We sell science kits to schools and craft shops, and want one that shows how a liquid carries force. It is a small wooden robot arm, worked by hand through water-filled syringes, which pupils of ten and over build themselves.

1. Four movements, each with its own control: swing, lift, fold and grip.
2. It takes an empty plastic cup (10 g, 60 mm across below the rim) from the table, with its fingertips at least 240 mm from the swing axis. It lifts the cup by at least 60 mm without tilting it further, and swings through at least 50 degrees to set it down.
3. A pupil's thumb gives 20 N. No control may need more than 30 mm of thumb travel over its full range. Rough hands will put 50 N on a control, and nothing may break.
4. The arm holds its pose, with the cup, when the hands let go.
5. It stands freely on a table at full reach with the cup, without clamps.
6. Filled, it weighs at most 250 g. It is sold flat in our standard box, so no rigid piece may exceed 250 x 150 mm.
7. It is used indoors with plain or dyed tap water. There are no electrics.
8. Pupils build it with hand tools. Syringes wear out, and a new one must go in without breaking or ungluing any wood.
9. We expect to sell 5,000 kits a year, ordered in batches. The contents of the box should cost us no more than 6 euros. Processes and suppliers are yours to choose.

**Design reasoning**

**Design decisions**

1. **What the cup asks of each joint.** The cup weighs only 0.1 N, but it hangs far out. I estimate the arm beyond the shoulder at 55 g, centred 120 mm out. The shoulder then carries 0.54 N x 120 mm + 0.1 N x 274 mm = about 92 N mm. The elbow carries about 40 N mm.

2. **Thumb travel picks the syringes.** The rams on the arm are 3 ml syringes of 9 mm bore, and the controls 5 ml ones of 12.4 mm bore.
   - The area ratio is (9/12.4)² = 0.53. The longest ram stroke, 44.7 mm at the elbow, takes 23.5 mm of thumb.
   - Equal syringes would need the whole 44.7 mm and miss the 30 mm limit. Levers a third shorter would cure that, but leave the elbow 53 N mm for its 40.
   - The price is force. A 20 N thumb makes 1.7 bar, and the ram pushes with 18 x 0.53 - 1.2 = 8.3 N after piston drag.
   - On the return stroke suction at 0.8 bar gives 0.08 x 63.6 - 1.2 = 3.9 N.

3. **Rocking cylinders in place of gears.** A toothed rack and pinion would give more swing, but needs guides and meshing teeth. Instead the barrels of swing, shoulder and elbow pivot, and each plunger is pinned to the link that it moves. Fifty degrees of swing is well within that.

   | Joint | Range | Shortest lever | Torque there | Needed |
   |---|---|---|---|---|
   | Swing | 65° | 16.0 mm | 62 N mm, pulling | friction only |
   | Shoulder | -5 to 50° | 20.7 mm | 171 N mm, pushing | 92 N mm, plus 50 of friction (see 7) |
   | Elbow | bent 28 to 115° | 20.4 mm | 79 N mm, pulling | 40 N mm |

   The shoulder gets the push, since it lifts the most. The elbow ram lies above the upper arm and shares the shoulder's screw, which leaves the space below to the shoulder ram.

4. **Links that nest in one another.** The upper arm is 110 mm between pivots, and the claw's knuckles lie 116 mm beyond the elbow.
   - Each ram on the arm lies in a wooden cradle 18.6 mm wide. The cradle fills the gap between the forearm's sides, and the column's gap is 18.8 mm.
   - The upper arm's sides lie outside both, 23.8 mm apart. One M3 screw therefore crosses each joint, and plain 3.2 mm holes are the bearings.

5. **A claw that cages the cup.** Suction closes the claw, so each tip presses with only about 0.45 N. That is little to carry a smooth cup by friction. The bent fingers therefore close round it under the rim, with their tips about 25 mm apart in front of a 60 mm cup. There is no wrist, so the claw tilts with the forearm. Raising the shoulder and folding the elbow together keeps that tilt constant.

6. **The controls as ballast.** A loose hand unit would be handier, but the board alone (about 33 g) would tip. The four controls therefore stand in a rack at the rear. About the front feet, board, rack and syringes give roughly 80 g x 141 mm = 11,300 g mm. Arm and cup take 55 x 94 + 10 x 248 = 7,700 g mm.

7. **Holding still without valves.** Piston drag holds the pose. At standstill it is about 4.5 N at a ram, or 93 N mm at the shoulder's shortest lever. A curved spring washer under the shoulder's nut presses with 8 N and adds an estimated 50 N mm.

8. **Ends of travel.** Each line is filled with its ram out and its control shut, so a thumb cannot drive the ram further. For overfilled lines there are stops:
   - a screw head in an arc under the turntable;
   - a spur on one upper arm side;
   - heels on the claw links, which meet 5.6 mm before dead centre.

9. **One sheet, one process.** All 44 wooden pieces, of 26 shapes, are 2.5 mm basswood plywood cut by laser. Moulding would need a cavity for each shape, to be paid off by 5,000 kits a year at 6 euros each. Routing leaves round inner corners, which square tabs don't fit. The laser also lets the slots follow each batch's thickness, which varies by 0.2 mm. Sheet of 5 mm would add about 74 g (another 160 cm³ at 0.46 g/cm³) and pass the mass limit.

10. **Syringes that come out again.** A cradle is two slotted sides and one nozzle plate on dry tabs, 0.08 mm larger than their slots. The cheeks on either side keep it shut, and out of them it pulls apart. Two slotted plates and one small screw grip each ram's thumb disc. Of the wood, only the palm is glued, because the claw's ram pushes it out of its slots.

**Making and buying**

- Plywood: laser-cut, left bare. Most slots of screwed joints are 0.25 mm over the sheet.
- Slip disc under the turntable: 1 mm acetal, laser-cut.
- Syringes: disposable, with Luer slip nozzles.
- Hoses: soft PVC, 3 mm bore and 4.5 mm outside, in lengths of 180, 155, 190 and 380 mm. They push 6 mm onto the nozzles without clips. At 1.7 bar the pressure pushes them off with only 0.17 x 14.9 = 2.5 N. Rough hands with 50 N make that 4.1 bar and 6.2 N; if a pull-off test shows that the bare grip can't hold this, clips must be added.
- Fasteners: M3 screws with lock nuts at the pivots of arm and claw, sleeve nuts at the two link pins, and tapping screws straight into the wood elsewhere.

**Assembly**

1. Stick on the feet. Screw the rack's two end plates to the board, set the middle one between them, lower in the wall with its four syringes, and screw down the lid.
2. Fix the slip disc, add both turning discs and set their nut while it lies open. Then screw on the column and push in its collar.
3. Close the swing ram's holder, and screw it to crank and board.
4. Hang the shoulder ram in the column. Fit the elbow ram and the upper arm on the shoulder screw.
5. Build forearm and claw, and pin them on. Ease each pivot nut until its joint turns.
6. Push each hose onto its ram, fill and bleed it with the ram out, and close it onto its shut control.

**Check against the brief**

- Four movements, each with its own control: met.
- Reach: met, 110 cos 4° + 181 cos 25° = 274 mm, with the tips 45 mm above the table.
- Lift at constant tilt: met, 110 x (sin 50° - sin 4°) = 77 mm.
- Swing: met, 65°.
- Cup: the fingers enclose 60 mm. How it hangs in a tilted claw is to be tested.
- 20 N thumb: met by calculation at the elbow, where even from rest (5.1 - 2.4) x 20.4 = 55 N mm covers the 40, and at the shoulder once it moves. To be tested are the swing's friction and the shoulder's start from rest near the top, where doubled piston drag leaves (16 x 0.53 - 2.4) x 20.7 = about 125 N mm. With the arm level it would need 92 + 50 = 142 N mm; the smaller load near the top has still to be worked out. If 125 N mm falls short of it, the shoulder ram needs a longer lever there, for which its thumb travel leaves room.
- Thumb travel: met, 23.5 mm at most.
- 50 N on a control: to be tested. The ram gives 26 N, or 1,100 N mm at the shoulder. Each column side carries half on the 8.45 mm left beside its collar slot: 550 / (2.5 x 8.45²/6) = 18 N/mm², with the collar's help ignored.
- Holding the pose: to be tested.
- Standing freely: to be tested; the estimate above leaves a margin.
- Mass: estimated at 195 g, to be weighed.
- Box: met, the largest piece is 224 x 128 mm.
- Indoor use with water: met; the wood is bare and should be wiped dry.
- Hand tools: met, with screwdrivers and a 5.5 mm box spanner.
- New syringes: met; no glued joint is opened.
- 6 euros: not costed; the whole box must be priced at 5,000 kits a year before release. The single sheet, the disposable syringes and the lack of tooling serve it.

Trade-offs I accept: the return strokes are weak, because suction drives them. And pupils must ease the pivot nuts with care.

Still open: the shoulder has no stop, so an overfilled line can raise it past 50° towards dead centre. Column or upper arm must get one, just beyond 50°.

design.py (build123d, millimetres) builds the pieces and their assembly, and ends with product, the parts list, where each made piece names the folder of its shop programs. Its other words: bodies: what moves as one, the first standing still; joins: how the copies of a body hold; joints: a tree, each at 0 in the pose drawn; flexible: thin and springy; stops: copies that meet at the end of a range; loops: pins that close a linkage; couples: gears, screws, belts and cables; cables: drawn only; order: each copy with the way it comes from, and how far; show: about six seconds of the product at work; yearly: how many are made in a year; spec: the ratings, loads, sizes and flows of such a product; drives: what moves each axis; tools: tool points with their payload. Part 1 of 2:

FILE: design.py
"""Plywood hydraulic arm: swing, shoulder, elbow and claw, each worked by a pair of syringes."""
import math

from build123d import *


# Sheet and joints
PLY = 2.5  # laser-grade basswood plywood; it varies by 0.2, and the slots are cut to each batch as measured
CORNER_R, SMALL_R, EDGE_R = 2.5, 1.5, 1
FIT = 0.25  # play of a tab that screws hold in its slot
SLOT = PLY + FIT
GRIP = 0.08  # a dry tab is this much larger than its slot, and is pushed in by hand
TIGHT_SLOT = PLY - GRIP
RUN = 0.1  # between faces that turn on each other, set by their screw
LEAD_IN = 0.4  # on the corners of tabs and the mouths of halving slots
TAB = 5
SLIT, SLIT_PLAY = 1.9, 0.3  # takes a syringe's flange, thumb disc or rib, and keys it by its width
PIVOT_HOLE, PIN_HOLE = 3.2, 2.7  # clearance for screws of 3 and 2.5
CRANK_PILOT, PILOT = 2.2, 1.8  # tapping screws of 3 and 2.5 form their own thread, and its grip locks them

# Pose
SWING = -22  # from the board's centre line
SHOULDER = 0  # above level
ELBOW = 39  # bend from straight
CLAW = 25.5  # stroke of the claw's plunger

# Ranges, measured as the pose is. Outward, each ends where its control syringe is shut.
SWING_RANGE = (-40, 25)  # a stop keeps the crank well short of dead centre
SHOULDER_RANGE = (-5, 50)  # lowered, its ram is shut; its linkage is too short to draw the plunger out
ELBOW_RANGE = (28, 115)  # stretched, its ram is shut; folded, a stop keeps the piston in its barrel
CLAW_OPEN = 34  # the links' heels meet, 6 short of dead centre; drawn in, the fingers meet
CLAW_GRIP = 7  # a cup 60 across is caged between the fingers' inner edges; the tips pinch things up to 30 across

# Baseboard
BOARD_FRONT, BOARD_REAR, BOARD_W, BOARD_R = -32, 192, 128, 6
FOOT_D, FOOT_H = 8, 4  # rubber feet keep the screw heads off the table
FRONT_INSET, REAR_INSET = 6, 4.5  # the rear feet stand in line with the control syringes' flanges
HOLDER_X, HOLDER_Y = 49, 48  # a hole on each side: the swing cylinder fits either hand

# Rack
RACK_L, RACK_H = 34, 22
RACK_X = BOARD_REAR - RACK_L
RACK_PITCH, RACK_RIB_PITCH = 31, 60
RACK_WALL_X, RACK_TAB_X, RACK_FLANGE_X = 165, 177, 187.5
RACK_TAB, RACK_SLIT_L = 12, 6
RACK_BRIDGE = 5.6  # of lid and board, under a screw's head
RACK_HOLE = 14.3

# Turntable and column; heights from the top of the board
DISC_D = 50
UNDER_DISC_D = 47
SLIP_D, SLIP_T = 46, 1  # acetal thrust disc
WASHER_D, WASHER_T = 7, 0.5  # M3 washers; the nylon one lies under the centre screw's head
STOP_X, STOP_PLAY = 16, 0.3  # a screw's head on the board runs in an arc of the under disc
CRANK, LUG_W = 28.5, 12
RELIEF_Y, RELIEF_R = 25, 2.5  # the swing ram's thumb disc passes round the lug and through this notch
CRANK_PAD_D = 8
DECK = SLIP_T + 2 * PLY
KEY_W, KEY_L = 10, 2  # a tongue of each column side keys the under disc
BARREL_GAP = 13.6  # between the two plates that hold a ram by its flange
FOREARM_GAP = BARREL_GAP + 2 * PLY  # a cradle fills it
COLUMN_GAP = FOREARM_GAP + 2 * RUN
COLUMN_BASE_W, COLUMN_TOP_W = 20, 11
COLLAR_Z, SHOULDER_Z = 42.5, 105
CRADLE_X, CRADLE_Z = -2, 59  # pivot of the shoulder cylinder
COLLAR_L, COLLAR_W = 16.5, 30
FOOT_SCREW_Y, EAR_R, FOOT_HOLE = 15.6, 3.5, 9

# Arms
ARM_W, ARM_END, ARM_R = 12, 5.5, 4.5
UPPER_ARM, LIFT_PIN = 110, 75
FOREARM, TAIL, CLAW_CRADLE = 102, 32.5, 15
SPACER_X, SPACER_L = 15.5, 9
SPUR_REACH, SPUR_L = 17, 18  # the elbow's stop on the far side: down the forearm, and back along the upper arm
SIDE_Y, FORE_Y = (COLUMN_GAP + PLY) / 2, (FOREARM_GAP + PLY) / 2  # middle of the column's and the forearm's sides
UPPER_Y = SIDE_Y + PLY
# A curved spring washer under the shoulder's nut presses arm, column and cradle together with 8 N: about 50 N mm on their four faces
SPRING_T, SPRING_FREE, SPRING_GAP, SPRING_FORCE = 0.15, 0.75, 0.5, 8

# Claw; lengths from the elbow
LAYER = PLY + RUN
PALM_REAR, PALM_THROAT, KNUCKLE, KNUCKLE_Y = 88, 105, 116, 22
PALM_REAR_W, THROAT_W, PRONG_W, PRONG_END, PRONG_R = 48, 26, 15, 5.5, 4
PHALANX, FINGER_TIP, FINGER_BEND = 36, 52, 75
FINGER_ROOT_W, FINGER_KNEE_W, FINGER_SKEW, FINGER_PAD, FINGER_R = 11.5, 13.5, 4, 10.5, 6
LEVER, LEVER_ANGLE, LEVER_R = 16.5, 134, 4.5
LINK, LINK_W = 10.5, 8
HEEL, HEEL_R = 3.5, 0.5  # under the clevis
LINK_PIN_X, LINK_PIN_Y = 8.5, 4.6
CLAW_CLEVIS_W, CLAW_CLEVIS_END = 19, 4.2
# The link pins pass low over the palm: each is a flat-headed sleeve nut, on whose end its screw is drawn tight
SLEEVE_D, SLEEVE_L, SLEEVE_HEAD_D, SLEEVE_HEAD_H, SLEEVE_HOLE = 4, 9, 6.5, 1.3, 4.2

# Syringes; nozzles are 6 % Luer slip cones to ISO 80369-7
NOZZLE_TIP, NOZZLE_L, NOZZLE_BORE, LUER_TAPER = 4, 9, 2, 0.06
DISC_T, RIB_T, CONE = 1.6, 1, 1.6
PLUNGER_OUT = 15  # the thumb disc stands this far behind the flange of a shut syringe
FLANGE_R, NECK_L = 2, 12
# The rams on the arm are slimmer than the control syringes, and move nearly twice as far.
RAM = dict(outer=10.4, bore=9, length=56, flange=(18.4, 11.2), thumb=11.1, rib=7.4, neck=5, piston=6, ml=3)
CONTROL = dict(outer=14, bore=12.4, length=58, flange=(26.6, 14.2), thumb=14.5, rib=10.6, neck=7, piston=8, ml=5)
HOSE_D, HOSE_BORE, HOSE_GRIP, HOSE_NECK = 4.5, 3, 6, 2
HOSE_LENGTHS = [180, 155, 190, 380]  # swing, shoulder, elbow, claw

# Cradles, clevises and the swing cylinder's holder
CRADLE_L, CRADLE_W = 58.5, 11.5
CRADLE_HEAD_L, CRADLE_HEAD_W, CRADLE_EAR = 8, 18.5, 4.5
CRADLE_RISE = 3 * LAYER + (PLY + RIB_T) / 2  # the claw's plunger lies above palm, finger, link and a clevis plate
NOZZLE_HOLE = 6
STRUT_Z = 2  # the nozzle plate comes down to the pivot screw, and bears its squeeze between the cradle's ears
CLEVIS_PIN, CLEVIS_BACK, CLEVIS_SHOULDER, CLEVIS_SCREW = 8.5, 3.5, 3.5, 3.3
CLEVIS_W, CLEVIS_NOSE_W, CLEVIS_END = 18, 10, 4.5
HOLDER_L, HOLDER_W, HOLDER_FLANGE, HOLDER_RING, RING_HOLE = 20, 16.5, 6, 5.5, 10.6
HOLDER_SCREW_X, HOLDER_SCREW_Y, HOLDER_EAR_R = 2.8, 7.5, 3.5
HOLDER_PAD_L, HOLDER_PAD_W = 19, 10
HOLDER_Z = 2 * PLY + BARREL_GAP / 2

# Fasteners: M3 with a lock nut at the pivots of arm and claw, and flat-ended tapping screws straight into the wood elsewhere
MACHINE_HEAD = (5.6, 2.4)  # ISO 7045: across, high
TAPPING_HEADS, TAPPING_PITCH = {2.5: (4.5, 1.7), 3: (5.5, 2)}, {2.5: 0.91, 3: 1.06}  # JIS B 1122, type 2
NUT_D, NUT_PITCH, NUT_FLATS, NUT_HEXAGON, NUT_H = 3, 0.5, 5.5, 2.4, 4  # ISO 10511
MACHINE_SCREWS = {"Finger screw": (3, 10), "Centre screw": (3, 16), "Short cross screw": (3, 30), "Long cross screw": (3, 35)}  # lengths
TAPPING_SCREWS = {"Small screw": (2.5, 6), "Rack screw": (2.5, 8), "Holder screw": (2.5, 20), "Crank screw": (3, 12)}  # lengths

CONTROL_YS = [(k - 1.5) * RACK_PITCH for k in range(4)]  # swing, shoulder, elbow, claw
END_YS = [-RACK_RIB_PITCH, RACK_RIB_PITCH]
END_TAB, END_TAB_PITCH = (RACK_TAB - RACK_BRIDGE) / 2, (RACK_TAB + RACK_BRIDGE) / 2
FOOT_PLACES = [(x, s * (BOARD_W / 2 - inset)) for x, inset in ((BOARD_FRONT + FRONT_INSET, FRONT_INSET), (BOARD_REAR - REAR_INSET, REAR_INSET)) for s in (-1, 1)]
RAM_FLANGE_SLOT, RACK_FLANGE_SLOT, THUMB_SLOT = (width + SLIT_PLAY for width in (RAM["flange"][1], CONTROL["flange"][1], RAM["thumb"]))
LEFT, RIGHT, BELOW = (Align.MIN, Align.CENTER), (Align.MAX, Align.CENTER), (Align.CENTER, Align.MIN)


def polar(length, angle):
    return Vector(length, 0).rotate(Axis.Z, angle)


def heading(v):
    return math.degrees(math.atan2(v.Y, v.X))


def corners(sketch, *points):
    """The sketch's corners that lie nearest these points."""
    return [sketch.vertices().sort_by_distance(Vector(p))[0] for p in points]


PAD = Vector(PHALANX, 0) + polar(FINGER_TIP, -FINGER_BEND)  # middle of a finger's tip face
FINGER_SHUT = -heading(PAD) - math.degrees(math.asin(KNUCKLE_Y / PAD.length))  # the faces meet flat at this angle
HOLLOW, TIP_HOOK = Vector(PHALANX - FINGER_SKEW, -FINGER_KNEE_W / 2), PAD - polar(FINGER_PAD / 2, -FINGER_SHUT)  # ends of the inner edge that holds a cup


def tongue(length, width):
    """A bar along x or y whose two ends are tabs, with a lead-in on each corner."""
    with BuildSketch(mode=Mode.PRIVATE) as bar:
        Rectangle(length, width)
        chamfer(bar.vertices(), LEAD_IN)
    return bar.sketch


def halving(depth, width=SLOT):
    """A slot for a crossing plate, from an edge at the origin along +x, with a flared mouth."""
    half = [(-LEAD_IN, width / 2 + LEAD_IN), (0, width / 2 + LEAD_IN), (LEAD_IN, width / 2), (depth, width / 2)]
    with BuildSketch(mode=Mode.PRIVATE) as slot:
        Polygon(*[(x, -y) for x, y in half], *half[::-1], align=None)
    return slot.sketch


def rack_slots():
    """Openings for the rack's tabs and screws and the control syringes' flanges, alike in board and lid."""
    with BuildSketch(mode=Mode.PRIVATE) as slots:
        with Locations((RACK_TAB_X, 0)):
            Rectangle(RACK_TAB + FIT, SLOT)
        with Locations([(RACK_TAB_X, y) for y in END_YS]):
            Circle(PIN_HOLE / 2)
            with GridLocations(END_TAB_PITCH, 0, 2, 1):
                Rectangle(END_TAB + FIT, SLOT)
        with Locations([(RACK_FLANGE_X, y) for y in CONTROL_YS]):
            Rectangle(SLIT, RACK_FLANGE_SLOT)
    return slots.sketch


def make_baseboard():
    with BuildPart() as board:
        with BuildSketch() as plan:
            with Locations((BOARD_FRONT, 0)):
                Rectangle(BOARD_REAR - BOARD_FRONT, BOARD_W, align=LEFT)
            fillet(plan.vertices().group_by(Axis.X)[0], BOARD_R)
            fillet(plan.vertices().group_by(Axis.X)[-1], EDGE_R)
            Circle(PIVOT_HOLE / 2, mode=Mode.SUBTRACT)
            with Locations((HOLDER_X, -HOLDER_Y), (HOLDER_X, HOLDER_Y)):
                Circle(PIN_HOLE / 2, mode=Mode.SUBTRACT)
            with Locations((STOP_X, 0)):
                Circle(PILOT / 2, mode=Mode.SUBTRACT)  # under the turntable
            add(rack_slots(), mode=Mode.SUBTRACT)  # under the rack
        extrude(amount=PLY)
    return board.part


def make_rack_lid():
    with BuildPart() as lid:
        with BuildSketch():
            with Locations((RACK_X, 0)):
                RectangleRounded(RACK_L, BOARD_W, EDGE_R, align=LEFT)
            add(rack_slots(), mode=Mode.SUBTRACT)
        extrude(amount=PLY)
    return lid.part


def rib_plan():
    """A cross plate of the rack, halved for the wall."""
    with BuildSketch(mode=Mode.PRIVATE) as plan:
        Rectangle(RACK_L, RACK_H, align=LEFT)
        with Locations((RACK_WALL_X - RACK_X, RACK_H / 2)):
            add(halving(RACK_H / 2), rotation=-90, mode=Mode.SUBTRACT)
    return plan.sketch


def make_rack_rib():
    with BuildPart() as rib:
        with BuildSketch():
            add(rib_plan())
            with Locations((RACK_TAB_X - RACK_X, 0)):
                add(tongue(RACK_TAB, RACK_H + 2 * PLY))
        extrude(amount=PLY)
    return rib.part


def make_rack_end():
    """Board and lid are each drawn against it by a screw that bites a slit between two tabs."""
    with BuildPart() as end:
        with BuildSketch():
            add(rib_plan())
            with Locations((RACK_TAB_X - RACK_X, 0)):
                with GridLocations(END_TAB_PITCH, 0, 2, 1):
                    add(tongue(END_TAB, RACK_H + 2 * PLY))
                with GridLocations(0, RACK_H, 1, 2):
                    Rectangle(PILOT, 2 * RACK_SLIT_L, mode=Mode.SUBTRACT)
        extrude(amount=PLY)
    return end.part


def make_rack_wall():
    with BuildPart() as wall:
        with BuildSketch():
            Rectangle(BOARD_W, RACK_H)
            with Locations([(y, 0) for y in CONTROL_YS]):
                Circle(RACK_HOLE / 2, mode=Mode.SUBTRACT)
            with Locations([(y, -RACK_H / 2) for y in (0, *END_YS)]):
                add(halving(RACK_H / 2), rotation=90, mode=Mode.SUBTRACT)
        extrude(amount=PLY)
    return wall.part


def make_slip_disc():
    """The swing's thrust bearing. The stop screw bites both it and the board, and holds it still"""
    with BuildPart() as disc:
        with BuildSketch():
            Circle(SLIP_D / 2)
            Circle(PIVOT_HOLE / 2, mode=Mode.SUBTRACT)
            with Locations((STOP_X, 0)):
                Circle(PILOT / 2, mode=Mode.SUBTRACT)
        extrude(amount=SLIP_T)
    return disc.part


def make_under_disc():
    """Slides on the slip disc, and lifts the turntable's lug clear of the board. The column's tongues key it, and its arc ends the swing."""
    head_d, slack = TAPPING_HEADS[TAPPING_SCREWS["Small screw"][0]][0], math.degrees(STOP_PLAY / STOP_X)
    with BuildPart() as disc:
        with BuildSketch():
            Circle(UNDER_DISC_D / 2)
            Circle(PIVOT_HOLE / 2, mode=Mode.SUBTRACT)
            with GridLocations(0, 2 * SIDE_Y, 1, 2):
                Rectangle(KEY_W + FIT, SLOT, mode=Mode.SUBTRACT)
            with GridLocations(0, 2 * FOOT_SCREW_Y, 1, 2):
                Circle(PILOT / 2, mode=Mode.SUBTRACT)
            with BuildLine(mode=Mode.PRIVATE):
                travel = CenterArc((0, 0), STOP_X, slack - SWING_RANGE[1], SWING_RANGE[1] - SWING_RANGE[0] - 2 * slack)
            SlotArc(travel, head_d + 2 * STOP_PLAY, mode=Mode.SUBTRACT)
        extrude(amount=PLY)
    return disc.part


def make_turntable():
    """Its lug is round about the crank pin, inside the way of the swing ram's thumb disc."""
    with BuildPart() as table:
        with BuildSketch():
            Circle(DISC_D / 2)
            with Locations((0, -CRANK / 2)):
                SlotCenterToCenter(CRANK, LUG_W, rotation=90)
            with Locations((LUG_W / 2 + RELIEF_R, -RELIEF_Y)):
                Circle(RELIEF_R, mode=Mode.SUBTRACT)
            Circle(PIVOT_HOLE / 2, mode=Mode.SUBTRACT)
            with Locations((0, -CRANK)):
                Circle(CRANK_PILOT / 2, mode=Mode.SUBTRACT)
            with GridLocations(0, 2 * SIDE_Y, 1, 2):
                Rectangle(COLUMN_BASE_W + FIT, SLOT, mode=Mode.SUBTRACT)
            with GridLocations(0, 2 * FOOT_SCREW_Y, 1, 2):
                Circle(PILOT / 2, mode=Mode.SUBTRACT)
        extrude(amount=PLY)
    return table.part


def make_crank_pad():
    """Carries the swing ram's clevis. The crank screw bites both it and the lug."""
    with BuildPart() as pad:
        with BuildSketch():
            Circle(CRANK_PAD_D / 2)
            Circle(CRANK_PILOT / 2, mode=Mode.SUBTRACT)
        extrude(amount=PLY)
    return pad.part


def make_column_side():
    """Its foot stands in the turntable, where the foot plate, halved in above, holds it down."""
    top = SHOULDER_Z + ARM_END
    with BuildPart() as side:
        with BuildSketch() as plan:
            with Locations((0, DECK)):
                add(tongue(COLUMN_BASE_W, 2 * PLY))
            with Locations((0, DECK - PLY)):
                add(tongue(KEY_W, 2 * KEY_L))
            Polygon((-COLUMN_BASE_W / 2, DECK), (COLUMN_BASE_W / 2, DECK), (COLUMN_BASE_W / 2, DECK + SLOT), (COLUMN_TOP_W / 2, top),
                    (-COLUMN_TOP_W / 2, top), (-COLUMN_BASE_W / 2, DECK + SLOT), align=None)
            fillet(plan.vertices().group_by(Axis.Y)[-1], ARM_R)
            for z, length, width in ((DECK, COLUMN_BASE_W, PLY), (COLLAR_Z, COLLAR_L, TIGHT_SLOT)):
                with Locations((-length / 2, z + PLY / 2)):
                    add(halving(length / 2, width), mode=Mode.SUBTRACT)
            with Locations((CRADLE_X, CRADLE_Z), (0, SHOULDER_Z)):
                Circle(PIVOT_HOLE / 2, mode=Mode.SUBTRACT)
        extrude(amount=PLY)
    return side.part


def make_column_foot():
    """It goes on over the centre screw's nut, which lies open to a socket until then."""
    with BuildPart() as foot:
        with BuildSketch():
            Rectangle(COLUMN_BASE_W, COLLAR_W)
            with GridLocations(0, 2 * FOOT_SCREW_Y, 1, 2):
                Circle(EAR_R)
                Circle(PIN_HOLE / 2, mode=Mode.SUBTRACT)
            with Locations([(COLUMN_BASE_W / 2, s * SIDE_Y) for s in (-1, 1)]):
                add(halving(COLUMN_BASE_W / 2, PLY), rotation=180, mode=Mode.SUBTRACT)
            Circle(FOOT_HOLE / 2, mode=Mode.SUBTRACT)
        extrude(amount=PLY)
    return foot.part


def make_column_collar():
    with BuildPart() as collar:
        with BuildSketch():
            Rectangle(COLLAR_L, COLLAR_W)
            with Locations([(COLLAR_L / 2, s * SIDE_Y) for s in (-1, 1)]):
                add(halving(COLLAR_L / 2, TIGHT_SLOT), rotation=180, mode=Mode.SUBTRACT)
        extrude(amount=PLY)
    return collar.part


def upper_arm_plan():
    with BuildSketch(mode=Mode.PRIVATE) as plan:
        with Locations((ARM_END, 0)):
            RectangleRounded(UPPER_ARM + 2 * ARM_END, ARM_W, ARM_R, align=RIGHT)
        with Locations((0, 0), (-LIFT_PIN, 0), (-UPPER_ARM, 0)):
            Circle(PIVOT_HOLE / 2, mode=Mode.SUBTRACT)
    return plan.sketch


def make_upper_arm_side():
    with BuildPart() as side:
        extrude(upper_arm_plan(), amount=PLY)
    return side.part


def make_upper_arm_stop_side():
    """The far side. With the elbow folded, the nut of the claw cradle's screw meets its spur"""
    down = 180 + ELBOW_RANGE[1]
    flat = Vector(-UPPER_ARM, 0) + polar(NUT_FLATS / 2, down + 90)
    root, tip, back = flat + polar(ARM_W / 2, down), flat + polar(SPUR_REACH, down), Vector(SPUR_L - UPPER_ARM, -ARM_W / 2)
    with BuildPart() as side:
        with BuildSketch() as plan:
            add(upper_arm_plan())
            Polygon(root, tip, back, align=None)
            fillet(corners(plan, tip), EDGE_R)
        extrude(amount=PLY)
    return side.part


def make_forearm_side():
    with BuildPart() as side:
        with BuildSketch() as plan:
            with Locations((-FOREARM, 0)):
                Rectangle(FOREARM + TAIL + ARM_END, ARM_W, align=LEFT)
            fillet(plan.vertices().group_by(Axis.X)[-1], ARM_R)
            fillet(plan.vertices().group_by(Axis.X)[0], CORNER_R)
            with Locations((-FOREARM, 0)):
                add(halving((FOREARM - PALM_REAR) / 2), mode=Mode.SUBTRACT)
            with Locations((SPACER_X, 0)):
                Rectangle(TAB - GRIP, PLY, mode=Mode.SUBTRACT)
            with Locations((-CLAW_CRADLE, 0), (0, 0), (TAIL, 0)):
                Circle(PIVOT_HOLE / 2, mode=Mode.SUBTRACT)
        extrude(amount=PLY)
    return side.part


def make_forearm_spacer():
    with BuildPart() as spacer:
        with BuildSketch():
            Rectangle(SPACER_L, FOREARM_GAP)
            add(tongue(TAB, FOREARM_GAP + 2 * PLY))
        extrude(amount=PLY)
    return spacer.part


def make_palm():
    front = KNUCKLE + PRONG_END
    outer, inner = KNUCKLE_Y + PRONG_W / 2, KNUCKLE_Y - PRONG_W / 2
    half = [(PALM_REAR, PALM_REAR_W / 2), (front, outer), (front, inner), (PALM_THROAT, THROAT_W / 2)]
    with BuildPart() as palm:
        with BuildSketch() as plan:
            Polygon(*[(x, -y) for x, y in half], *half[::-1], align=None)
            fillet(plan.vertices().group_by(Axis.X)[-1], PRONG_R)  # under the fingers
            with Locations((PALM_REAR, -FORE_Y), (PALM_REAR, FORE_Y)):
                add(halving((FOREARM - PALM_REAR) / 2), mode=Mode.SUBTRACT)
            with Locations((KNUCKLE, -KNUCKLE_Y), (KNUCKLE, KNUCKLE_Y)):
                Circle(PIVOT_HOLE / 2, mode=Mode.SUBTRACT)
        extrude(amount=PLY)
    return palm.part


def make_finger():
    pin, across, point = polar(LEVER, -LEVER_ANGLE), polar(LEVER_R, 90 - LEVER_ANGLE), 2 * PAD - TIP_HOOK
    heel, crook, knee = (-FINGER_SKEW, FINGER_ROOT_W / 2), (0, -FINGER_ROOT_W / 2), (PHALANX + FINGER_SKEW, FINGER_KNEE_W / 2)
    with BuildPart() as finger:
        with BuildSketch() as plan:
            with BuildLine():
                Polyline(pin + across, crook, HOLLOW, TIP_HOOK, point, knee, heel, pin - across)
                ThreePointArc(pin - across, polar(LEVER + LEVER_R, -LEVER_ANGLE), pin + across)
            make_face()
            fillet(corners(plan, knee, heel), FINGER_R)
            fillet(corners(plan, HOLLOW, crook, TIP_HOOK, point), EDGE_R)
            with Locations((0, 0), pin):
                Circle(PIVOT_HOLE / 2, mode=Mode.SUBTRACT)
        extrude(amount=PLY, dir=(0, 0, 1))
    return finger.part


def make_claw_link():
    """Origin on the finger's pin. With the claw open the links stand square to the plunger, and their heels meet on its line."""
    with BuildPart() as link:
        with BuildSketch() as plan:
            with Locations((LINK / 2, 0)):
                SlotCenterToCenter(LINK, LINK_W)
            with Locations((LINK, 0)):
                Rectangle(LINK_PIN_Y, HEEL, align=(Align.MIN, Align.MAX))
            fillet(plan.vertices().group_by(Axis.X)[-1], HEEL_R)
            Circle(PIVOT_HOLE / 2, mode=Mode.SUBTRACT)
            with Locations((LINK, 0)):
                Circle(SLEEVE_HOLE / 2, mode=Mode.SUBTRACT)
        extrude(amount=PLY)
    return link.part


def make_cradle_side():
    """Origin on the pivot. The head takes the barrel's flange, the other end the nozzle plate."""
    with BuildPart() as side:
        with BuildSketch() as plan:
            with Locations((0, CRADLE_RISE)):
                Rectangle(CRADLE_L, CRADLE_W, align=RIGHT)
            with Locations((0, -CRADLE_EAR)):
                Rectangle(2 * CRADLE_EAR, CRADLE_EAR + CRADLE_RISE + CRADLE_W / 2, align=BELOW)
            fillet(plan.vertices().group_by(Axis.Y)[0], CORNER_R)
            fillet(corners(plan, (CRADLE_EAR, CRADLE_RISE + CRADLE_W / 2), (-CRADLE_EAR, CRADLE_RISE - CRADLE_W / 2)), SMALL_R)
            with Locations((-CRADLE_L, CRADLE_RISE)):
                RectangleRounded(CRADLE_HEAD_L, CRADLE_HEAD_W, CORNER_R)
                Rectangle(SLIT, RAM_FLANGE_SLOT, mode=Mode.SUBTRACT)
            with Locations((0, CRADLE_RISE)):
                Rectangle(PLY, TAB - GRIP, mode=Mode.SUBTRACT)
            Circle(PIVOT_HOLE / 2, mode=Mode.SUBTRACT)
        extrude(amount=PLY)
    return side.part


def make_nozzle_plate():
    """Its dry tabs hold the cradle together, and the cheeks between which it hangs keep it shut; out of them it pulls apart for a new syringe."""
    with BuildPart() as plate:
        with BuildSketch():
            with Locations((0, STRUT_Z - CRADLE_RISE)):
                Rectangle(BARREL_GAP, CRADLE_RISE - STRUT_Z + CRADLE_W / 2, align=BELOW)
            add(tongue(BARREL_GAP + 2 * PLY, TAB))
            Circle(NOZZLE_HOLE / 2, mode=Mode.SUBTRACT)
        extrude(amount=PLY)
    return plate.part


def thumb_slot():
    """A cross-shaped opening for a plunger's thumb disc and rib, and for the screw that bites both plates of a pair."""
    with BuildSketch(mode=Mode.PRIVATE) as slot:
        Rectangle(SLIT, THUMB_SLOT)
        Rectangle(2 * CLEVIS_BACK, SLIT, align=LEFT)
        Rectangle(CLEVIS_SCREW, PILOT, align=RIGHT)
        with Locations((-CLEVIS_SCREW, 0)):
            Circle(PILOT / 2)
    return slot.sketch


def make_clevis_plate():
    with BuildPart() as plate:
        with BuildSketch() as plan:
            with Locations((CLEVIS_BACK, 0)):
                RectangleRounded(CLEVIS_BACK + CLEVIS_SHOULDER, CLEVIS_W, SMALL_R, align=RIGHT)
            Rectangle(CLEVIS_PIN + CLEVIS_END, CLEVIS_NOSE_W, align=RIGHT)
            fillet(plan.vertices().group_by(Axis.X)[0], CORNER_R)
            add(thumb_slot(), mode=Mode.SUBTRACT)
            with Locations((-CLEVIS_PIN, 0)):
                Circle(PIVOT_HOLE / 2, mode=Mode.SUBTRACT)
        extrude(amount=PLY)
    return plate.part


def make_claw_clevis_plate():
    with BuildPart() as plate:
        with BuildSketch():
            with Locations((CLEVIS_BACK, 0)):
                RectangleRounded(CLEVIS_BACK + LINK_PIN_X + CLAW_CLEVIS_END, CLAW_CLEVIS_W, CORNER_R, align=RIGHT)
            add(thumb_slot(), mode=Mode.SUBTRACT)
            with Locations((-LINK_PIN_X, -LINK_PIN_Y), (-LINK_PIN_X, LINK_PIN_Y)):
                Circle(SLEEVE_HOLE / 2, mode=Mode.SUBTRACT)
        extrude(amount=PLY)
    return plate.part


def holder_plan():
    """The two long screws bite both plates, and keep them on the ring's shoulders without bending them."""
    with BuildSketch(mode=Mode.PRIVATE) as plan:
        Rectangle(HOLDER_L, HOLDER_W)
        with Locations((HOLDER_SCREW_X, -HOLDER_SCREW_Y), (HOLDER_SCREW_X, HOLDER_SCREW_Y)):
            Circle(HOLDER_EAR_R)
            Circle(PILOT / 2, mode=Mode.SUBTRACT)
        with Locations((-HOLDER_FLANGE, 0)):
            Rectangle(SLIT, RAM_FLANGE_SLOT, mode=Mode.SUBTRACT)
        with Locations((HOLDER_RING, 0)):
            Rectangle(SLOT, TAB + FIT, mode=Mode.SUBTRACT)
    return plan.sketch


def make_holder_top():
    with BuildPart() as top:
        extrude(holder_plan(), amount=PLY)
    return top.part


def make_holder_bottom():
    with BuildPart() as bottom:
        with BuildSketch():
            add(holder_plan())
            Circle(PILOT / 2, mode=Mode.SUBTRACT)  # for the pivot screw
        extrude(amount=PLY)
    return bottom.part


def make_holder_ring():
    """Its lower tab goes on through the holder's bottom into the pad."""
    with BuildPart() as ring:
        with BuildSketch():
            Rectangle(HOLDER_W, BARREL_GAP)
            with Locations((0, -KEY_L / 2)):
                add(tongue(TAB, BARREL_GAP + 2 * PLY + KEY_L))
            Circle(RING_HOLE / 2, mode=Mode.SUBTRACT)
        extrude(amount=PLY)
    return ring.part


def make_holder_pad():
    """Pushed onto the ring's tab under the holder, which it lifts level with the clevis"""
    with BuildPart() as pad:
        with BuildSketch():
            RectangleRounded(HOLDER_PAD_L, HOLDER_PAD_W, CORNER_R)
            Circle(PILOT / 2, mode=Mode.SUBTRACT)
            with Locations((HOLDER_RING, 0)):
                Rectangle(PLY, TAB - GRIP, mode=Mode.SUBTRACT)
        extrude(amount=PLY)
    return pad.part


# Bought parts

def make_barrel(size):
    """Origin in the flange, nozzle toward +x. A bead in the mouth keeps the plunger in."""
    outer, bore, length = size["outer"] / 2, size["bore"] / 2, size["length"]
    root, tip, bead = length + CONE, length + CONE + NOZZLE_L, bore - 0.3
    tick_pitch = 500 / (math.pi * bore ** 2)  # half a millilitre
    with BuildPart() as barrel:
        with BuildSketch(Plane.YZ):
            RectangleRounded(*size["flange"], FLANGE_R)
            Circle(outer + RIB_T / 2)
            Circle(bore, mode=Mode.SUBTRACT)
        extrude(amount=DISC_T / 2, both=True)
        with BuildSketch():
            Polygon((-DISC_T / 2, bead), (DISC_T / 2, bead), (DISC_T / 2, bore), (length - 0.5, bore), (root - 0.7, NOZZLE_BORE / 2), (tip, NOZZLE_BORE / 2),
                    (tip, NOZZLE_TIP / 2), (root, (NOZZLE_TIP + LUER_TAPER * NOZZLE_L) / 2), (length, outer), (-DISC_T / 2, outer), align=None)
        revolve(axis=Axis.X)
        with BuildSketch(Plane.XY.rotated((60, 0, 0))):
            with Locations([(length - 0.5 - k * tick_pitch, outer) for k in range(int(2 * size["ml"]) + 1)]):
                Rectangle(0.4, 0.2)
        revolve(axis=Axis.X, revolution_arc=60, mode=Mode.SUBTRACT)
    return barrel.part


def piston_seat(size):
    """From the thumb disc to the back of the piston."""
    return PLUNGER_OUT + size["length"] - 0.5 - size["piston"]


def make_plunger(size):
    """Origin in the thumb disc, toward which its crossed ribs taper."""
    seat = piston_seat(size)
    half = [(0, size["neck"] / 2), (NECK_L, size["rib"] / 2), (seat, size["rib"] / 2)]
    with BuildPart() as plunger:
        with BuildSketch(Plane.YZ):
            Circle(size["thumb"] / 2)
        extrude(amount=DISC_T / 2, both=True)
        for plane in (Plane.XY, Plane.XZ):
            with BuildSketch(plane):
                Polygon(*[(x, -y) for x, y in half], *half[::-1], align=None)
            extrude(amount=RIB_T / 2, both=True)
        with BuildSketch(Plane.YZ.offset(seat)):
            Circle(size["bore"] / 2 - 0.1)
        extrude(amount=-RIB_T)
        with BuildSketch(Plane.YZ.offset(seat)):
            Circle(size["bore"] / 4)
        extrude(amount=size["piston"] / 2)
    return plunger.part


def make_piston(size):
    """Three sealing ribs and a cone; it is buttoned onto the plunger's stud."""
    r, stud, length, groove = size["bore"] / 2, size["bore"] / 4, size["piston"], 0.5
    with BuildPart() as piston:
        with BuildSketch():
            Polygon((0, stud), (length / 2, stud), (length / 2, 0), (length + CONE - 0.2, 0), (length + CONE - 0.2, NOZZLE_BORE / 2), (length, r), (0, r), align=None)
            with Locations((length / 4, r), (length / 2, r)):
                Circle(groove, mode=Mode.SUBTRACT)
        revolve(axis=Axis.X)
    return piston.part


def make_hose_end():
    """The end of a hose, stretched over a Luer cone. Origin on the nozzle's tip."""
    bore = [(-HOSE_GRIP, (NOZZLE_TIP + LUER_TAPER * HOSE_GRIP) / 2), (0, NOZZLE_TIP / 2), (HOSE_NECK, HOSE_BORE / 2)]
    skin = [(x, math.sqrt(r ** 2 + (HOSE_D ** 2 - HOSE_BORE ** 2) / 4)) for x, r in bore]
    with BuildPart() as end:
        with BuildSketch():
            Polygon(*bore, *skin[::-1], align=None)
        revolve(axis=Axis.X)
    return end.part


def make_screw(d, length, head):
    """Pan head with a cross recess."""
    (head_d, head_h), point = head, 0.12 * d
    with BuildPart() as screw:
        with BuildSketch(Plane.XZ):
            with BuildLine():
                Polyline((0.28 * head_d, head_h), (0, head_h), (0, -length), (d / 2 - point, -length), (d / 2, point - length), (d / 2, 0), (head_d / 2, 0), (head_d / 2, 0.4 * head_h))
                TangentArc((head_d / 2, 0.4 * head_h), (0.28 * head_d, head_h), tangent=(0, 1))
            make_face()
        revolve(axis=Axis.Z)
        with BuildSketch(Plane.XY.offset(head_h)):
            Rectangle(0.52 * head_d, 0.13 * head_d)
            Rectangle(0.13 * head_d, 0.52 * head_d)
        extrude(amount=-0.6 * head_h, mode=Mode.SUBTRACT)
    return screw.part


def make_lock_nut():
    with BuildPart() as nut:
        with BuildSketch():
            RegularPolygon(NUT_FLATS / 2, 6, major_radius=False)
        extrude(amount=NUT_HEXAGON)
        Cylinder(NUT_FLATS / 2 - 0.15, NUT_H, align=(Align.CENTER, Align.CENTER, Align.MIN))
        fillet(nut.edges().group_by(Axis.Z)[-1], 0.4)
        Hole(NUT_D / 2)
    return nut.part


def make_sleeve_nut():
    """Origin under the head, which has a slot for a driver."""
    with BuildPart() as nut:
        with BuildSketch():
            Circle(SLEEVE_D / 2)
        extrude(amount=SLEEVE_L)
        with BuildSketch():
            Circle(SLEEVE_HEAD_D / 2)
        extrude(amount=-SLEEVE_HEAD_H)
        with BuildSketch(Plane.XY.offset(-SLEEVE_HEAD_H)):
            Rectangle(SLEEVE_HEAD_D, 0.8)
        extrude(amount=SLEEVE_HEAD_H / 2, mode=Mode.SUBTRACT)
        Hole(NUT_D / 2)
    return nut.part


def make_friction_washer():
    """As it sits under the nut; free, it is bowed further."""
    with BuildPart() as washer:
        with BuildSketch(Plane.XZ):
            with BuildLine():
                for z in (0, SPRING_T):
                    ThreePointArc((-WASHER_D / 2, z), (0, z + SPRING_GAP - SPRING_T), (WASHER_D / 2, z))
                for x in (-WASHER_D / 2, WASHER_D / 2):
                    Line((x, 0), (x, SPRING_T))
            make_face()
        extrude(amount=WASHER_D, both=True)
        Cylinder(WASHER_D / 2 - 0.01, WASHER_D, mode=Mode.INTERSECT)
        Hole(PIVOT_HOLE / 2)
    return washer.part


def make_nylon_washer():
    with BuildPart() as washer:
        with BuildSketch():
            Circle(WASHER_D / 2)
            Circle(PIVOT_HOLE / 2, mode=Mode.SUBTRACT)
        extrude(amount=WASHER_T)
    return washer.part


def make_rubber_foot():
    with BuildPart() as foot:
        Cone(0.42 * FOOT_D, FOOT_D / 2, FOOT_H, align=(Align.CENTER, Align.CENTER, Align.MAX))
    return foot.part


# The linkages. Each but the claw's gives the cylinder's angle and its plunger's stroke.

def swing_cylinder(swing):
    line = Vector(HOLDER_X, -HOLDER_Y) - polar(CRANK, swing - 90)
    return heading(line), line.length - HOLDER_FLANGE - PLUNGER_OUT - CLEVIS_PIN


def cradle_cylinder(line):
    """line: from the cradle's pivot to the clevis pin, forward and up."""
    along = math.sqrt(line.length ** 2 - CRADLE_RISE ** 2)
    return heading(line) - heading(Vector(along, CRADLE_RISE)), along - CRADLE_L - PLUNGER_OUT - CLEVIS_PIN


def shoulder_cylinder(shoulder):
    return cradle_cylinder(Vector(CRADLE_X, SHOULDER_Z - CRADLE_Z) + polar(LIFT_PIN, shoulder))


def elbow_cylinder(elbow):
    return cradle_cylinder(Vector(UPPER_ARM, 0) + polar(TAIL, 180 - elbow))


CLAW_PIN_SHUT = CLAW_CRADLE + CRADLE_L + PLUNGER_OUT + LINK_PIN_X


def claw_linkage(stroke):
    """The angles of a finger and of its link, from the forearm's line outward."""
    line = Vector(CLAW_PIN_SHUT + stroke - KNUCKLE, LINK_PIN_Y - KNUCKLE_Y)
    lever = heading(line) + math.degrees(math.acos((LEVER ** 2 + line.length ** 2 - LINK ** 2) / (2 * LEVER * line.length)))
    return lever + LEVER_ANGLE, heading(line - polar(LEVER, lever))


def claw_stroke(finger):
    pin = Vector(KNUCKLE, KNUCKLE_Y) + polar(LEVER, finger - LEVER_ANGLE)
    return pin.X - math.sqrt(LINK ** 2 - (pin.Y - LINK_PIN_Y) ** 2) - CLAW_PIN_SHUT


CLAW_SHUT = claw_stroke(FINGER_SHUT)
AREA_RATIO = (RAM["bore"] / CONTROL["bore"]) ** 2
STROKES = [swing_cylinder(SWING)[1], shoulder_cylinder(SHOULDER)[1], elbow_cylinder(ELBOW)[1], CLAW]
# A line is filled with its ram out and its control syringe shut, so that no thumb can drive a plunger out of its barrel;
FULL_STROKES = [swing_cylinder(SWING_RANGE[0])[1], shoulder_cylinder(SHOULDER_RANGE[1])[1], elbow_cylinder(ELBOW_RANGE[1])[1], CLAW_OPEN]
CONTROL_STROKES = [(full - stroke) * AREA_RATIO for full, stroke in zip(FULL_STROKES, STROKES)]

BASE = Pos(0, 0, FOOT_H + PLY)
COLUMN = BASE * Rot(0, 0, SWING)
UPPER = COLUMN * Pos(0, 0, SHOULDER_Z) * Rot(0, SHOULDER, 0)
FORE = UPPER * Pos(-UPPER_ARM, 0, 0) * Rot(0, -ELBOW, 0)
HAND = FORE * Rot(0, 0, 180)
HOLDER = BASE * Pos(HOLDER_X, -HOLDER_Y, 0) * Rot(0, 0, swing_cylinder(SWING)[0])
CRADLES = [COLUMN * Pos(CRADLE_X, 0, CRADLE_Z) * Rot(0, shoulder_cylinder(SHOULDER)[0], 0), UPPER * Rot(0, elbow_cylinder(ELBOW)[0], 0), FORE * Pos(-CLAW_CRADLE, 0, 0)]
RAMS = [HOLDER * Pos(-HOLDER_FLANGE, 0, HOLDER_Z) * Rot(-90, 0, 0), *[place * Pos(-CRADLE_L, 0, CRADLE_RISE) for place in CRADLES]]
RAM_THUMBS = [ram * Pos(-PLUNGER_OUT - stroke, 0, 0) for ram, stroke in zip(RAMS, STROKES)]
CLEVISES = [thumb * Rot(90 * turns, 0, 0) for thumb, turns in zip(RAM_THUMBS, (1, -1, -1, 0))]
CONTROLS = [BASE * Pos(RACK_FLANGE_X, y, RACK_H / 2) * Rot(0, 0, 180) * Rot(-90, 0, 0) for y in CONTROL_YS]
CONTROL_THUMBS = [control * Pos(-PLUNGER_OUT - stroke, 0, 0) for control, stroke in zip(CONTROLS, CONTROL_STROKES)]
FINGER_ANGLE, LINK_ANGLE = claw_linkage(CLAW)
KNUCKLES = [HAND * Pos(KNUCKLE, s * KNUCKLE_Y, LAYER) * Rot(0, 0, s * FINGER_ANGLE) for s in (1, -1)]
FINGERS = [KNUCKLES[0], KNUCKLES[1] * Rot(180, 0, 0)]
LINKS = [HAND * Pos(KNUCKLE, s * KNUCKLE_Y, 2 * LAYER) * Pos(polar(LEVER, s * (FINGER_ANGLE - LEVER_ANGLE))) * Rot(0, 0, s * LINK_ANGLE) for s in (1, -1)]
LINK_PLATES = [LINKS[0], LINKS[1] * Rot(180, 0, 0)]
CLAW_PINS = [place * Pos(0, 0, PLY / 2) for place in KNUCKLES + LINKS]  # under the screws' heads
LINK_PINS = [link * Pos(LINK, 0, LAYER + 1.5 * PLY + RIB_T) for link in LINKS]
EARS = [COLUMN * Pos(0, s * FOOT_SCREW_Y, DECK + PLY) for s in (-1, 1)]
TIES = [HOLDER * Pos(HOLDER_SCREW_X, s * HOLDER_SCREW_Y, 3 * PLY + BARREL_GAP) for s in (-1, 1)]
NOZZLES = [[place * Pos(size["length"] + CONE + NOZZLE_L, 0, 0) for place, size in ((control, CONTROL), (ram, RAM))] for control, ram in zip(CONTROLS, RAMS)]
CENTRED = Pos(0, 0, -PLY / 2)
CLEVIS_TOP = RIB_T / 2 + PLY
UNDER = Rot(180, 0, 0)
RACK_SEATS = [BASE * Pos(RACK_TAB_X, y, z) * side for z, side in ((0, UNDER), (RACK_H, Rot(0, 0, 0))) for y in END_YS]  # on the end plates' edges, z outward

# Cross screws: where each lies, and half the width that it spans
LONG_BOLTS = [(UPPER * Pos(-x, 0, 0), UPPER_Y + PLY / 2) for x in (0, LIFT_PIN, UPPER_ARM)]
SHORT_BOLTS = [(COLUMN * Pos(CRADLE_X, 0, CRADLE_Z), SIDE_Y + PLY / 2), *[(FORE * Pos(x, 0, 0), FORE_Y + PLY / 2) for x in (TAIL, -CLAW_CRADLE)]]
NUT_SEATS = [place * Pos(0, half, 0) * Rot(-90, 0, 0) for place, half in LONG_BOLTS + SHORT_BOLTS]  # the first is the shoulder's


def upright(y):
    """A plate that stands along x, with its middle at y."""
    return Pos(0, y, 0) * Rot(90, 0, 0) * CENTRED


def athwart(x, z):
    """A plate that stands across x, with its middle at x and z."""
    return Pos(x, 0, z) * Plane.YZ.location * CENTRED


# Places, joints, steps and hoses for the product's description

def at(place, x=0, y=0, z=0):
    return [round(v, 4) for v in (place * Pos(x, y, z)).position]


def way(place, x=0, y=0, z=0):
    return [round(v, 6) for v in (place * Pos(x, y, z)).position - place.position]


def copies(name, *numbers):
    return [f"{name}-{n}" for n in numbers]


def hinge(name, on, moves, place, axis, **more):
    return {"name": name, "type": "hinge", "on": on, "moves": moves, "at": at(place), "axis": way(place, *axis), **more}


def slide(name, on, moves, place, **more):
    return {"name": name, "type": "slide", "on": on, "moves": moves, "at": at(place), "axis": way(place, -1), **more}


def pin(first, second, place, axis):
    return {"between": [first, second], "at": at(place), "axis": way(place, *axis)}


def about(pose, limits):
    return [limit - pose for limit in limits]


def put(names, place, side, travel=20):
    return {"put": names, "from": way(place, *side), "travel": travel}


def syringe(kind, n):
    return [f"{kind} {part}-{n}" for part in ("barrel", "plunger", "piston")]


def clevis_plates(n):
    return copies("Clevis plate", 2 * n - 1, 2 * n) if n < 4 else copies("Claw clevis plate", 1, 2)


def clevis_screw(n):
    return f"Small screw-{n + 3}"


def ram_with_clevis(n):
    lower, upper = clevis_plates(n)
    return [{"put": syringe("Ram", n)}, *[put([name], CLEVISES[n - 1], side) for name, side in ((lower, DOWN), (upper, UP), (clevis_screw(n), UP))]]


def cradle(n):
    return [*copies("Cradle side", 2 * n - 1, 2 * n), f"Nozzle plate-{n}", f"Ram barrel-{n + 1}", hose_ends(n + 1)[1]]


def cradled_cylinder(n):
    place = CRADLES[n - 2]
    return {"group": f"{AXES[n - 1]} cylinder", "steps": [*ram_with_clevis(n), put([f"Nozzle plate-{n - 1}"], place, (1, 0, 0)),
                                                         put([f"Cradle side-{2 * n - 3}"], place, NEAR), put([f"Cradle side-{2 * n - 2}"], place, Y)]}


def claw_pin(n):
    """Knuckles, lever pins and link pins, two of each."""
    return [f"Finger screw-{n}", f"Lock nut-{n + 7}" if n <= 4 else f"Sleeve nut-{n - 4}"]


def claw_layer(names, *pins):
    screws, nuts = map(list, zip(*map(claw_pin, pins)))
    fasteners = [put(screws, FORE, UP), put(nuts, FORE, DOWN)]
    return [put(names, FORE, UP, 25), *(fasteners if max(pins) <= 4 else fasteners[::-1])]


def bolted(screw, nut):
    return [put([screw], COLUMN, NEAR, 40), put([nut], COLUMN, Y, 10)]


def hose_ends(n):
    """On the control syringe, and on the ram."""
    return copies(f"{AXES[n - 1].capitalize()} hose end", 1, 2)


def hose_way(n):
    """From the hose's end on a control syringe to that on its ram."""
    first, last = [(body, at(tip, HOSE_NECK), way(tip, sense)) for body, tip, sense in zip(("base", BARREL_BODIES[n]), NOZZLES[n], (1, -1))]
    return [first, *[(body, at(place, *point), way(place, *Vector(heads).normalized())) for body, place, point, heads in HOSES[n]], last]


def hose(n):
    """The free run of a hose; the dyed water shows through it."""
    return {"d": HOSE_D, "finish": FULL_HOSE, "through": hose_way(n)}


def water(n):
    """The thread of dyed water from piston to piston, which carries the push. It is as thick as the nozzles' bore, the narrowest place of the line."""
    faces = [(f"{AXES[n]} {body}", at(place, piston_seat(size) + size["piston"] + CONE), way(place, sense))
             for body, place, size, sense in (("thumb", CONTROL_THUMBS[n], CONTROL, 1), ("rod", RAM_THUMBS[n], RAM, -1))]
    return {"d": NOZZLE_BORE, "finish": WATER, "through": [faces[0], *hose_way(n), faces[1]]}


def charge(size, piston_body, thumb, barrel_body, barrel):
    """The water that stands in a barrel, ahead of its piston."""
    ends = [(piston_body, at(thumb, piston_seat(size) + size["piston"]), way(barrel, 1)), (barrel_body, at(barrel, size["length"]), way(barrel, 1))]
    return {"d": size["bore"] - 0.4, "finish": WATER, "through": ends}

Y, Z, UP, DOWN, NEAR = (0, 1, 0), (0, 0, 1), (0, 0, 1), (0, 0, -1), (0, -1, 0)
# A ram pulls by suction, with 0.8 bar, and pushes with what a thumb gives to its control syringe; the pistons' drag comes off both.
THUMB, SUCTION, CONTROL_AREA = 20, 0.08, math.pi * CONTROL["bore"] ** 2 / 4  # N, N/mm2, mm2
FULL_THUMB = 50  # N
RAM_DRAG, CONTROL_DRAG = 1.2, 2  # N while they glide, and about twice that to start
RAM_PULL, RAM_PUSH = SUCTION * CONTROL_AREA * AREA_RATIO - RAM_DRAG, (THUMB - CONTROL_DRAG) * AREA_RATIO - RAM_DRAG
WORKING_FORCES = [RAM_PULL, RAM_PUSH, RAM_PULL, RAM_PULL]  # the shoulder lifts by pushing; the others do their hardest work by pulling
LEVERS = [[abs(cylinder(angle + 0.5)[1] - cylinder(angle - 0.5)[1]) / math.radians(1) / 1000 for angle in range(low, high + 1)]
          for cylinder, (low, high) in ((swing_cylinder, SWING_RANGE), (shoulder_cylinder, SHOULDER_RANGE), (elbow_cylinder, ELBOW_RANGE))] + [[1]]
BARREL_BODIES = ["swing barrel", "shoulder barrel", "elbow barrel", "forearm"]
HOSES = [  # the way of each hose between its nozzles: body, frame, point and heading. As cut, they reach in every pose
    [("base", BASE, (100, -53, 22), (-0.35, -0.45, 0.8)), ("base", BASE, (112, -80, 61), (0.6, -0.8, 0)), ("base", BASE, (131, -96, 29), (-0.1, 0.25, -1))],
    [("base", BASE, (62, -20, 6), (-1, 0, 0.15))],
    [("base", BASE, (81, -12, 51), (-0.55, -0.35, 0.75)), ("elbow barrel", CRADLES[1], (45, 1, 9), (-1, -0.05, 0.1))],
    [("base", BASE, (66, 44, 37), (-0.75, 0, 0.65)), ("upper arm", UPPER, (-12, 32, 0), (-0.75, -0.3, 0.6)), ("forearm", FORE, (31, 4, 10), (-0.9, -0.25, 0.35))],
]
WATER, FULL_HOSE = "#dc4650 plastic", "#e2797c plastic"
AXES = ["swing", "shoulder", "elbow", "claw"]
PLYWOOD_PIECES = ["Baseboard", "Rack rib", "Rack end", "Rack wall", "Rack lid", "Under disc", "Turntable", "Crank pad", "Column side", "Column foot", "Column collar",
                  "Holder pad", "Holder bottom", "Holder ring", "Holder top", "Upper arm side", "Upper arm stop side", "Forearm side",
                  "Forearm spacer", "Palm", "Finger", "Claw link", "Cradle side", "Nozzle plate", "Clevis plate", "Claw clevis plate"]
RAM_SYRINGE, CONTROL_SYRINGE = f"syringe {RAM['ml']} ml with Luer slip, as hydraulic cylinder", f"syringe {CONTROL['ml']} ml with Luer slip, as master cylinder"

if __name__ == "__main__":
    rack_end, column_side, forearm_side = make_rack_end(), make_column_side(), make_forearm_side()
    finger, claw_link, cradle_side, nozzle_plate = make_finger(), make_claw_link(), make_cradle_side(), make_nozzle_plate()
    clevis_plate, claw_clevis_plate, rubber_foot = make_clevis_plate(), make_claw_clevis_plate(), make_rubber_foot()
    ram_barrel, ram_plunger, ram_piston = make_barrel(RAM), make_plunger(RAM), make_piston(RAM)
    control_barrel, control_plunger, control_piston = make_barrel(CONTROL), make_plunger(CONTROL), make_piston(CONTROL)
    lock_nut, sleeve_nut, hose_end = make_lock_nut(), make_sleeve_nut(), make_hose_end()
    screw = {name: make_screw(d, length, MACHINE_HEAD) for name, (d, length) in MACHINE_SCREWS.items()}
    screw |= {name: make_screw(d, length, TAPPING_HEADS[d]) for name, (d, length) in TAPPING_SCREWS.items()}
    assembly = Compound(children=[
        BASE * Pos(0, 0, -PLY) * make_baseboard(),  # Baseboard-1
        *[Pos(x, y, FOOT_H) * rubber_foot for x, y in FOOT_PLACES],  # Rubber foot
        BASE * Pos(RACK_X, 0, RACK_H / 2) * upright(0) * make_rack_rib(),  # Rack rib-1
        *[BASE * Pos(RACK_X, 0, RACK_H / 2) * upright(y) * rack_end for y in END_YS],  # Rack end
        BASE * athwart(RACK_WALL_X, RACK_H / 2) * make_rack_wall(),  # Rack wall-1
        BASE * Pos(0, 0, RACK_H) * make_rack_lid(),  # Rack lid-1
        *[place * Pos(0, 0, PLY) * screw["Rack screw"] for place in RACK_SEATS],  # Rack screw
        *[place * control_barrel for place in CONTROLS],  # Control barrel
        *[place * control_plunger for place in CONTROL_THUMBS],  # Control plunger
        *[place * Pos(piston_seat(CONTROL), 0, 0) * control_piston for place in CONTROL_THUMBS],  # Control piston
        BASE * make_slip_disc(),  # Slip disc-1
        BASE * Pos(STOP_X, 0, SLIP_T) * screw["Small screw"],  # Small screw-1
        COLUMN * Pos(0, 0, SLIP_T) * make_under_disc(),  # Under disc-1
        COLUMN * Pos(0, 0, DECK - PLY) * make_turntable(),  # Turntable-1
        COLUMN * Pos(0, 0, -PLY - RUN) * UNDER * make_nylon_washer(),  # Nylon washer-1
        COLUMN * Pos(0, 0, -PLY - RUN - WASHER_T) * UNDER * screw["Centre screw"],  # Centre screw-1
        *[COLUMN * upright(s * SIDE_Y) * column_side for s in (-1, 1)],  # Column side
        COLUMN * Pos(0, 0, DECK) * make_column_foot(),  # Column foot-1
        COLUMN * Pos(0, 0, COLLAR_Z) * make_column_collar(),  # Column collar-1
        *[place * screw["Small screw"] for place in EARS],  # Small screw
        COLUMN * Pos(0, -CRANK, DECK) * make_crank_pad(),  # Crank pad-1
        COLUMN * Pos(0, -CRANK, HOLDER_Z + CLEVIS_TOP + RUN) * screw["Crank screw"],  # Crank screw-1
        HOLDER * make_holder_pad(),  # Holder pad-1
        HOLDER * Pos(0, 0, PLY) * make_holder_bottom(),  # Holder bottom-1
        HOLDER * athwart(HOLDER_RING, HOLDER_Z) * make_holder_ring(),  # Holder ring-1
        HOLDER * Pos(0, 0, HOLDER_Z + BARREL_GAP / 2) * make_holder_top(),  # Holder top-1
        *[place * screw["Holder screw"] for place in TIES],  # Holder screw
        HOLDER * Pos(0, 0, -PLY - RUN) * UNDER * screw["Rack screw"],  # Rack screw-5
        UPPER * upright(-UPPER_Y) * make_upper_arm_side(),  # Upper arm side-1
        UPPER * upright(UPPER_Y) * make_upper_arm_stop_side(),  # Upper arm stop side-1
        *[FORE * upright(s * FORE_Y) * forearm_side for s in (-1, 1)],  # Forearm side
        FORE * Pos(SPACER_X, 0, 0) * CENTRED * make_forearm_spacer(),  # Forearm spacer-1
        HAND * CENTRED * make_palm(),  # Palm-1
        *[place * CENTRED * finger for place in FINGERS],  # Finger
        *[place * CENTRED * claw_link for place in LINK_PLATES],  # Claw link
        *[place * screw["Finger screw"] for place in CLAW_PINS + LINK_PINS],  # Finger screw
        *[place * Pos(0, 0, -SLEEVE_L) * sleeve_nut for place in LINK_PINS],  # Sleeve nut
        *[place * upright(s * (BARREL_GAP + PLY) / 2) * cradle_side for place in CRADLES for s in (-1, 1)],  # Cradle side
        *[place * athwart(0, CRADLE_RISE) * nozzle_plate for place in CRADLES],  # Nozzle plate
        *[place * ram_barrel for place in RAMS],  # Ram barrel
        *[place * ram_plunger for place in RAM_THUMBS],  # Ram plunger
        *[place * Pos(piston_seat(RAM), 0, 0) * ram_piston for place in RAM_THUMBS],  # Ram piston
        *[place * Pos(0, 0, z) * clevis_plate for place in CLEVISES[:3] for z in (-CLEVIS_TOP, RIB_T / 2)],  # Clevis plate
        *[CLEVISES[3] * Pos(0, 0, z) * claw_clevis_plate for z in (-CLEVIS_TOP, RIB_T / 2)],  # Claw clevis plate
        *[place * Pos(-CLEVIS_SCREW, 0, CLEVIS_TOP) * screw["Small screw"] for place in CLEVISES],  # Small screw
        *[place * Pos(0, -half, 0) * Rot(90, 0, 0) * screw["Long cross screw"] for place, half in LONG_BOLTS],  # Long cross screw
        *[place * Pos(0, -half, 0) * Rot(90, 0, 0) * screw["Short cross screw"] for place, half in SHORT_BOLTS],  # Short cross screw
        NUT_SEATS[0] * make_friction_washer(),  # Friction washer-1
        NUT_SEATS[0] * Pos(0, 0, SPRING_GAP) * lock_nut,  # Lock nut-1
        *[place * lock_nut for place in NUT_SEATS[1:]],  # Lock nut
        COLUMN * Pos(0, 0, DECK) * lock_nut,  # Lock nut-7
        *[place * Pos(0, 0, -PLY - LAYER) * UNDER * lock_nut for place in CLAW_PINS],  # Lock nut
        *[tip * hose_end for tip in NOZZLES[0]],  # Swing hose end
        *[tip * hose_end for tip in NOZZLES[1]],  # Shoulder hose end
        *[tip * hose_end for tip in NOZZLES[2]],  # Elbow hose end
        *[tip * hose_end for tip in NOZZLES[3]],  # Claw hose end
    ])

product = {
    "name": "Plywood hydraulic syringe arm",
    "yearly": 5000,
    "pieces": {
        **{name: {"folder": name.lower().replace(" ", "_"), "material": "plywood", "finish": "maple"} for name in PLYWOOD_PIECES},
        "Slip disc": {"folder": "slip_disc", "material": "acetal (POM)", "finish": "white plastic"},
        "Ram barrel": {"bought": RAM_SYRINGE, "material": "PP", "finish": "clear", "grams": 1.4},
        "Ram plunger": {"bought": RAM_SYRINGE, "material": "PP", "finish": "#e8e4e2 plastic", "grams": 1.1},
        "Ram piston": {"bought": RAM_SYRINGE, "material": "rubber", "finish": "black rubber", "grams": 0.4},
        "Control barrel": {"bought": CONTROL_SYRINGE, "material": "PP", "finish": "clear", "grams": 2.3},
        "Control plunger": {"bought": CONTROL_SYRINGE, "material": "PP", "finish": "#e8e4e2 plastic", "grams": 1.7},
        "Control piston": {"bought": CONTROL_SYRINGE, "material": "rubber", "finish": "black rubber", "grams": 0.8},
        "Rubber foot": {"bought": f"FOOT {FOOT_D}x{FOOT_H}"},
        **{name: {"bought": f"ISO7045 M{d}x{length}"} for name, (d, length) in MACHINE_SCREWS.items()},
        **{name: {"bought": f"pan head tapping screw {d} x {length}, flat end, JIS B 1122", "material": "cold-heading steel C10C", "finish": "zinc steel",
                  "threads": [{"male": True, "d": d, "pitch": -TAPPING_PITCH[d], "from": [0, 0, 0], "to": [0, 0, -length]}]} for name, (d, length) in TAPPING_SCREWS.items()},
        "Lock nut": {"bought": f"ISO10511 M{NUT_D}"},
        "Nylon washer": {"bought": f"NYLON M{NUT_D}"},
        "Sleeve nut": {"bought": f"sleeve nut M{NUT_D}, shank {SLEEVE_D} x {SLEEVE_L}, flat slotted head", "material": "cold-heading steel C10C", "finish": "zinc steel",
                       "threads": [{"male": False, "d": NUT_D, "pitch": NUT_PITCH, "from": [0, 0, -SLEEVE_HEAD_H], "to": [0, 0, SLEEVE_L]}]},
        "Friction washer": {"bought": f"curved spring washer {PIVOT_HOLE} x {WASHER_D} x {SPRING_T}, free height {SPRING_FREE}, {SPRING_FORCE} N at {SPRING_GAP}",
                            "material": "spring steel", "finish": "zinc steel", "flexible": True},
        **{f"{axis.capitalize()} hose end": {"bought": f"soft PVC tube {HOSE_BORE} x {HOSE_D}, the two ends of one length of {length}", "material": "PVC", "finish": FULL_HOSE}
           for axis, length in zip(AXES, HOSE_LENGTHS)},
    },
    "bodies": {
        "base": ["Baseboard-1"],
        "column": ["Under disc-1", "Turntable-1", *copies("Column side", 1, 2), "Column foot-1", "Column collar-1", *copies("Small screw", 2, 3),
                   "Centre screw-1", "Nylon washer-1", "Crank pad-1", "Crank screw-1", "Short cross screw-1", *copies("Lock nut", 4, 7)],
        "upper arm": ["Upper arm side-1", "Upper arm stop side-1", *copies("Long cross screw", 1, 2, 3), "Friction washer-1", *copies("Lock nut", 1, 2, 3)],
        # The claw's cradle is clamped between the forearm's sides by its screw
        "forearm": [*copies("Forearm side", 1, 2), "Forearm spacer-1", "Palm-1", *claw_pin(1), *claw_pin(2), *copies("Short cross screw", 2, 3),
                    *copies("Lock nut", 5, 6), *cradle(3)],
        "swing barrel": ["Holder pad-1", "Holder bottom-1", "Holder ring-1", "Holder top-1", *copies("Holder screw", 1, 2), "Rack screw-5", "Ram barrel-1", hose_ends(1)[1]],
        "shoulder barrel": cradle(1),
        "elbow barrel": cradle(2),
        **{f"{axis} rod": [f"Ram plunger-{n}", f"Ram piston-{n}", *clevis_plates(n), clevis_screw(n)] for n, axis in enumerate(AXES, 1)},
        **{f"{axis} thumb": [f"Control plunger-{n}", f"Control piston-{n}"] for n, axis in enumerate(AXES, 1)},
        **{f"finger {n}": [f"Finger-{n}", *claw_pin(n + 2)] for n in (1, 2)},
        **{f"link {n}": [f"Claw link-{n}", *claw_pin(n + 4)] for n in (1, 2)},
    },
    "joins": [  # Only the palm, which the claw's ram pushes out of its slots, takes white glue; the feet are self-adhesive
        *[["Palm-1", side, "glue"] for side in copies("Forearm side", 1, 2)],
        *[[foot, "Baseboard-1", "glue"] for foot in copies("Rubber foot", 1, 2, 3, 4)],
        ["Holder pad-1", "Holder ring-1", "press"],
        *[["Column collar-1", side, "press"] for side in copies("Column side", 1, 2)],
        *[["Forearm spacer-1", side, "press"] for side in copies("Forearm side", 1, 2)],
        *[[f"Nozzle plate-{n}", side, "press"] for n in (1, 2, 3) for side in copies("Cradle side", 2 * n - 1, 2 * n)],
        *[[end, f"{kind} barrel-{n}", "press"] for n in (1, 2, 3, 4) for end, kind in zip(hose_ends(n), ("Control", "Ram"))],
    ],
    "joints": [
        hinge("swing", "base", "column", BASE, Z, range=about(SWING, SWING_RANGE)),
        hinge("shoulder", "column", "upper arm", UPPER, Y, range=about(SHOULDER, SHOULDER_RANGE)),
        hinge("elbow", "upper arm", "forearm", FORE, (0, -1, 0), range=about(ELBOW, ELBOW_RANGE)),
        slide("claw", "forearm", "claw rod", RAMS[3], range=about(CLAW, (CLAW_SHUT, CLAW_OPEN))),
        hinge("swing barrel yaw", "base", "swing barrel", HOLDER, Z),
        hinge("shoulder barrel tilt", "column", "shoulder barrel", CRADLES[0], Y),
        hinge("elbow barrel tilt", "upper arm", "elbow barrel", CRADLES[1], Y),
        *[slide(f"{axis} ram", f"{axis} barrel", f"{axis} rod", ram) for axis, ram in zip(AXES[:3], RAMS)],
        *[hinge(f"knuckle {n}", "forearm", f"finger {n}", place, Z) for n, place in enumerate(KNUCKLES, 1)],
        *[hinge(f"lever pin {n}", f"finger {n}", f"link {n}", place, Z) for n, place in enumerate(LINKS, 1)],
        *[slide(f"{axis} control", "base", f"{axis} thumb", place) for axis, place in zip(AXES, CONTROLS)],
    ],
    "stops": [*[{"joint": "swing", "at": end, "between": ["Under disc-1", "Small screw-1"]} for end in about(SWING, SWING_RANGE)],
              {"joint": "elbow", "at": ELBOW_RANGE[1] - ELBOW, "between": ["Lock nut-6", "Upper arm stop side-1"]},
              {"joint": "claw", "at": CLAW_SHUT - CLAW, "between": copies("Finger", 1, 2)},
              {"joint": "claw", "at": CLAW_OPEN - CLAW, "between": copies("Claw link", 1, 2)}],
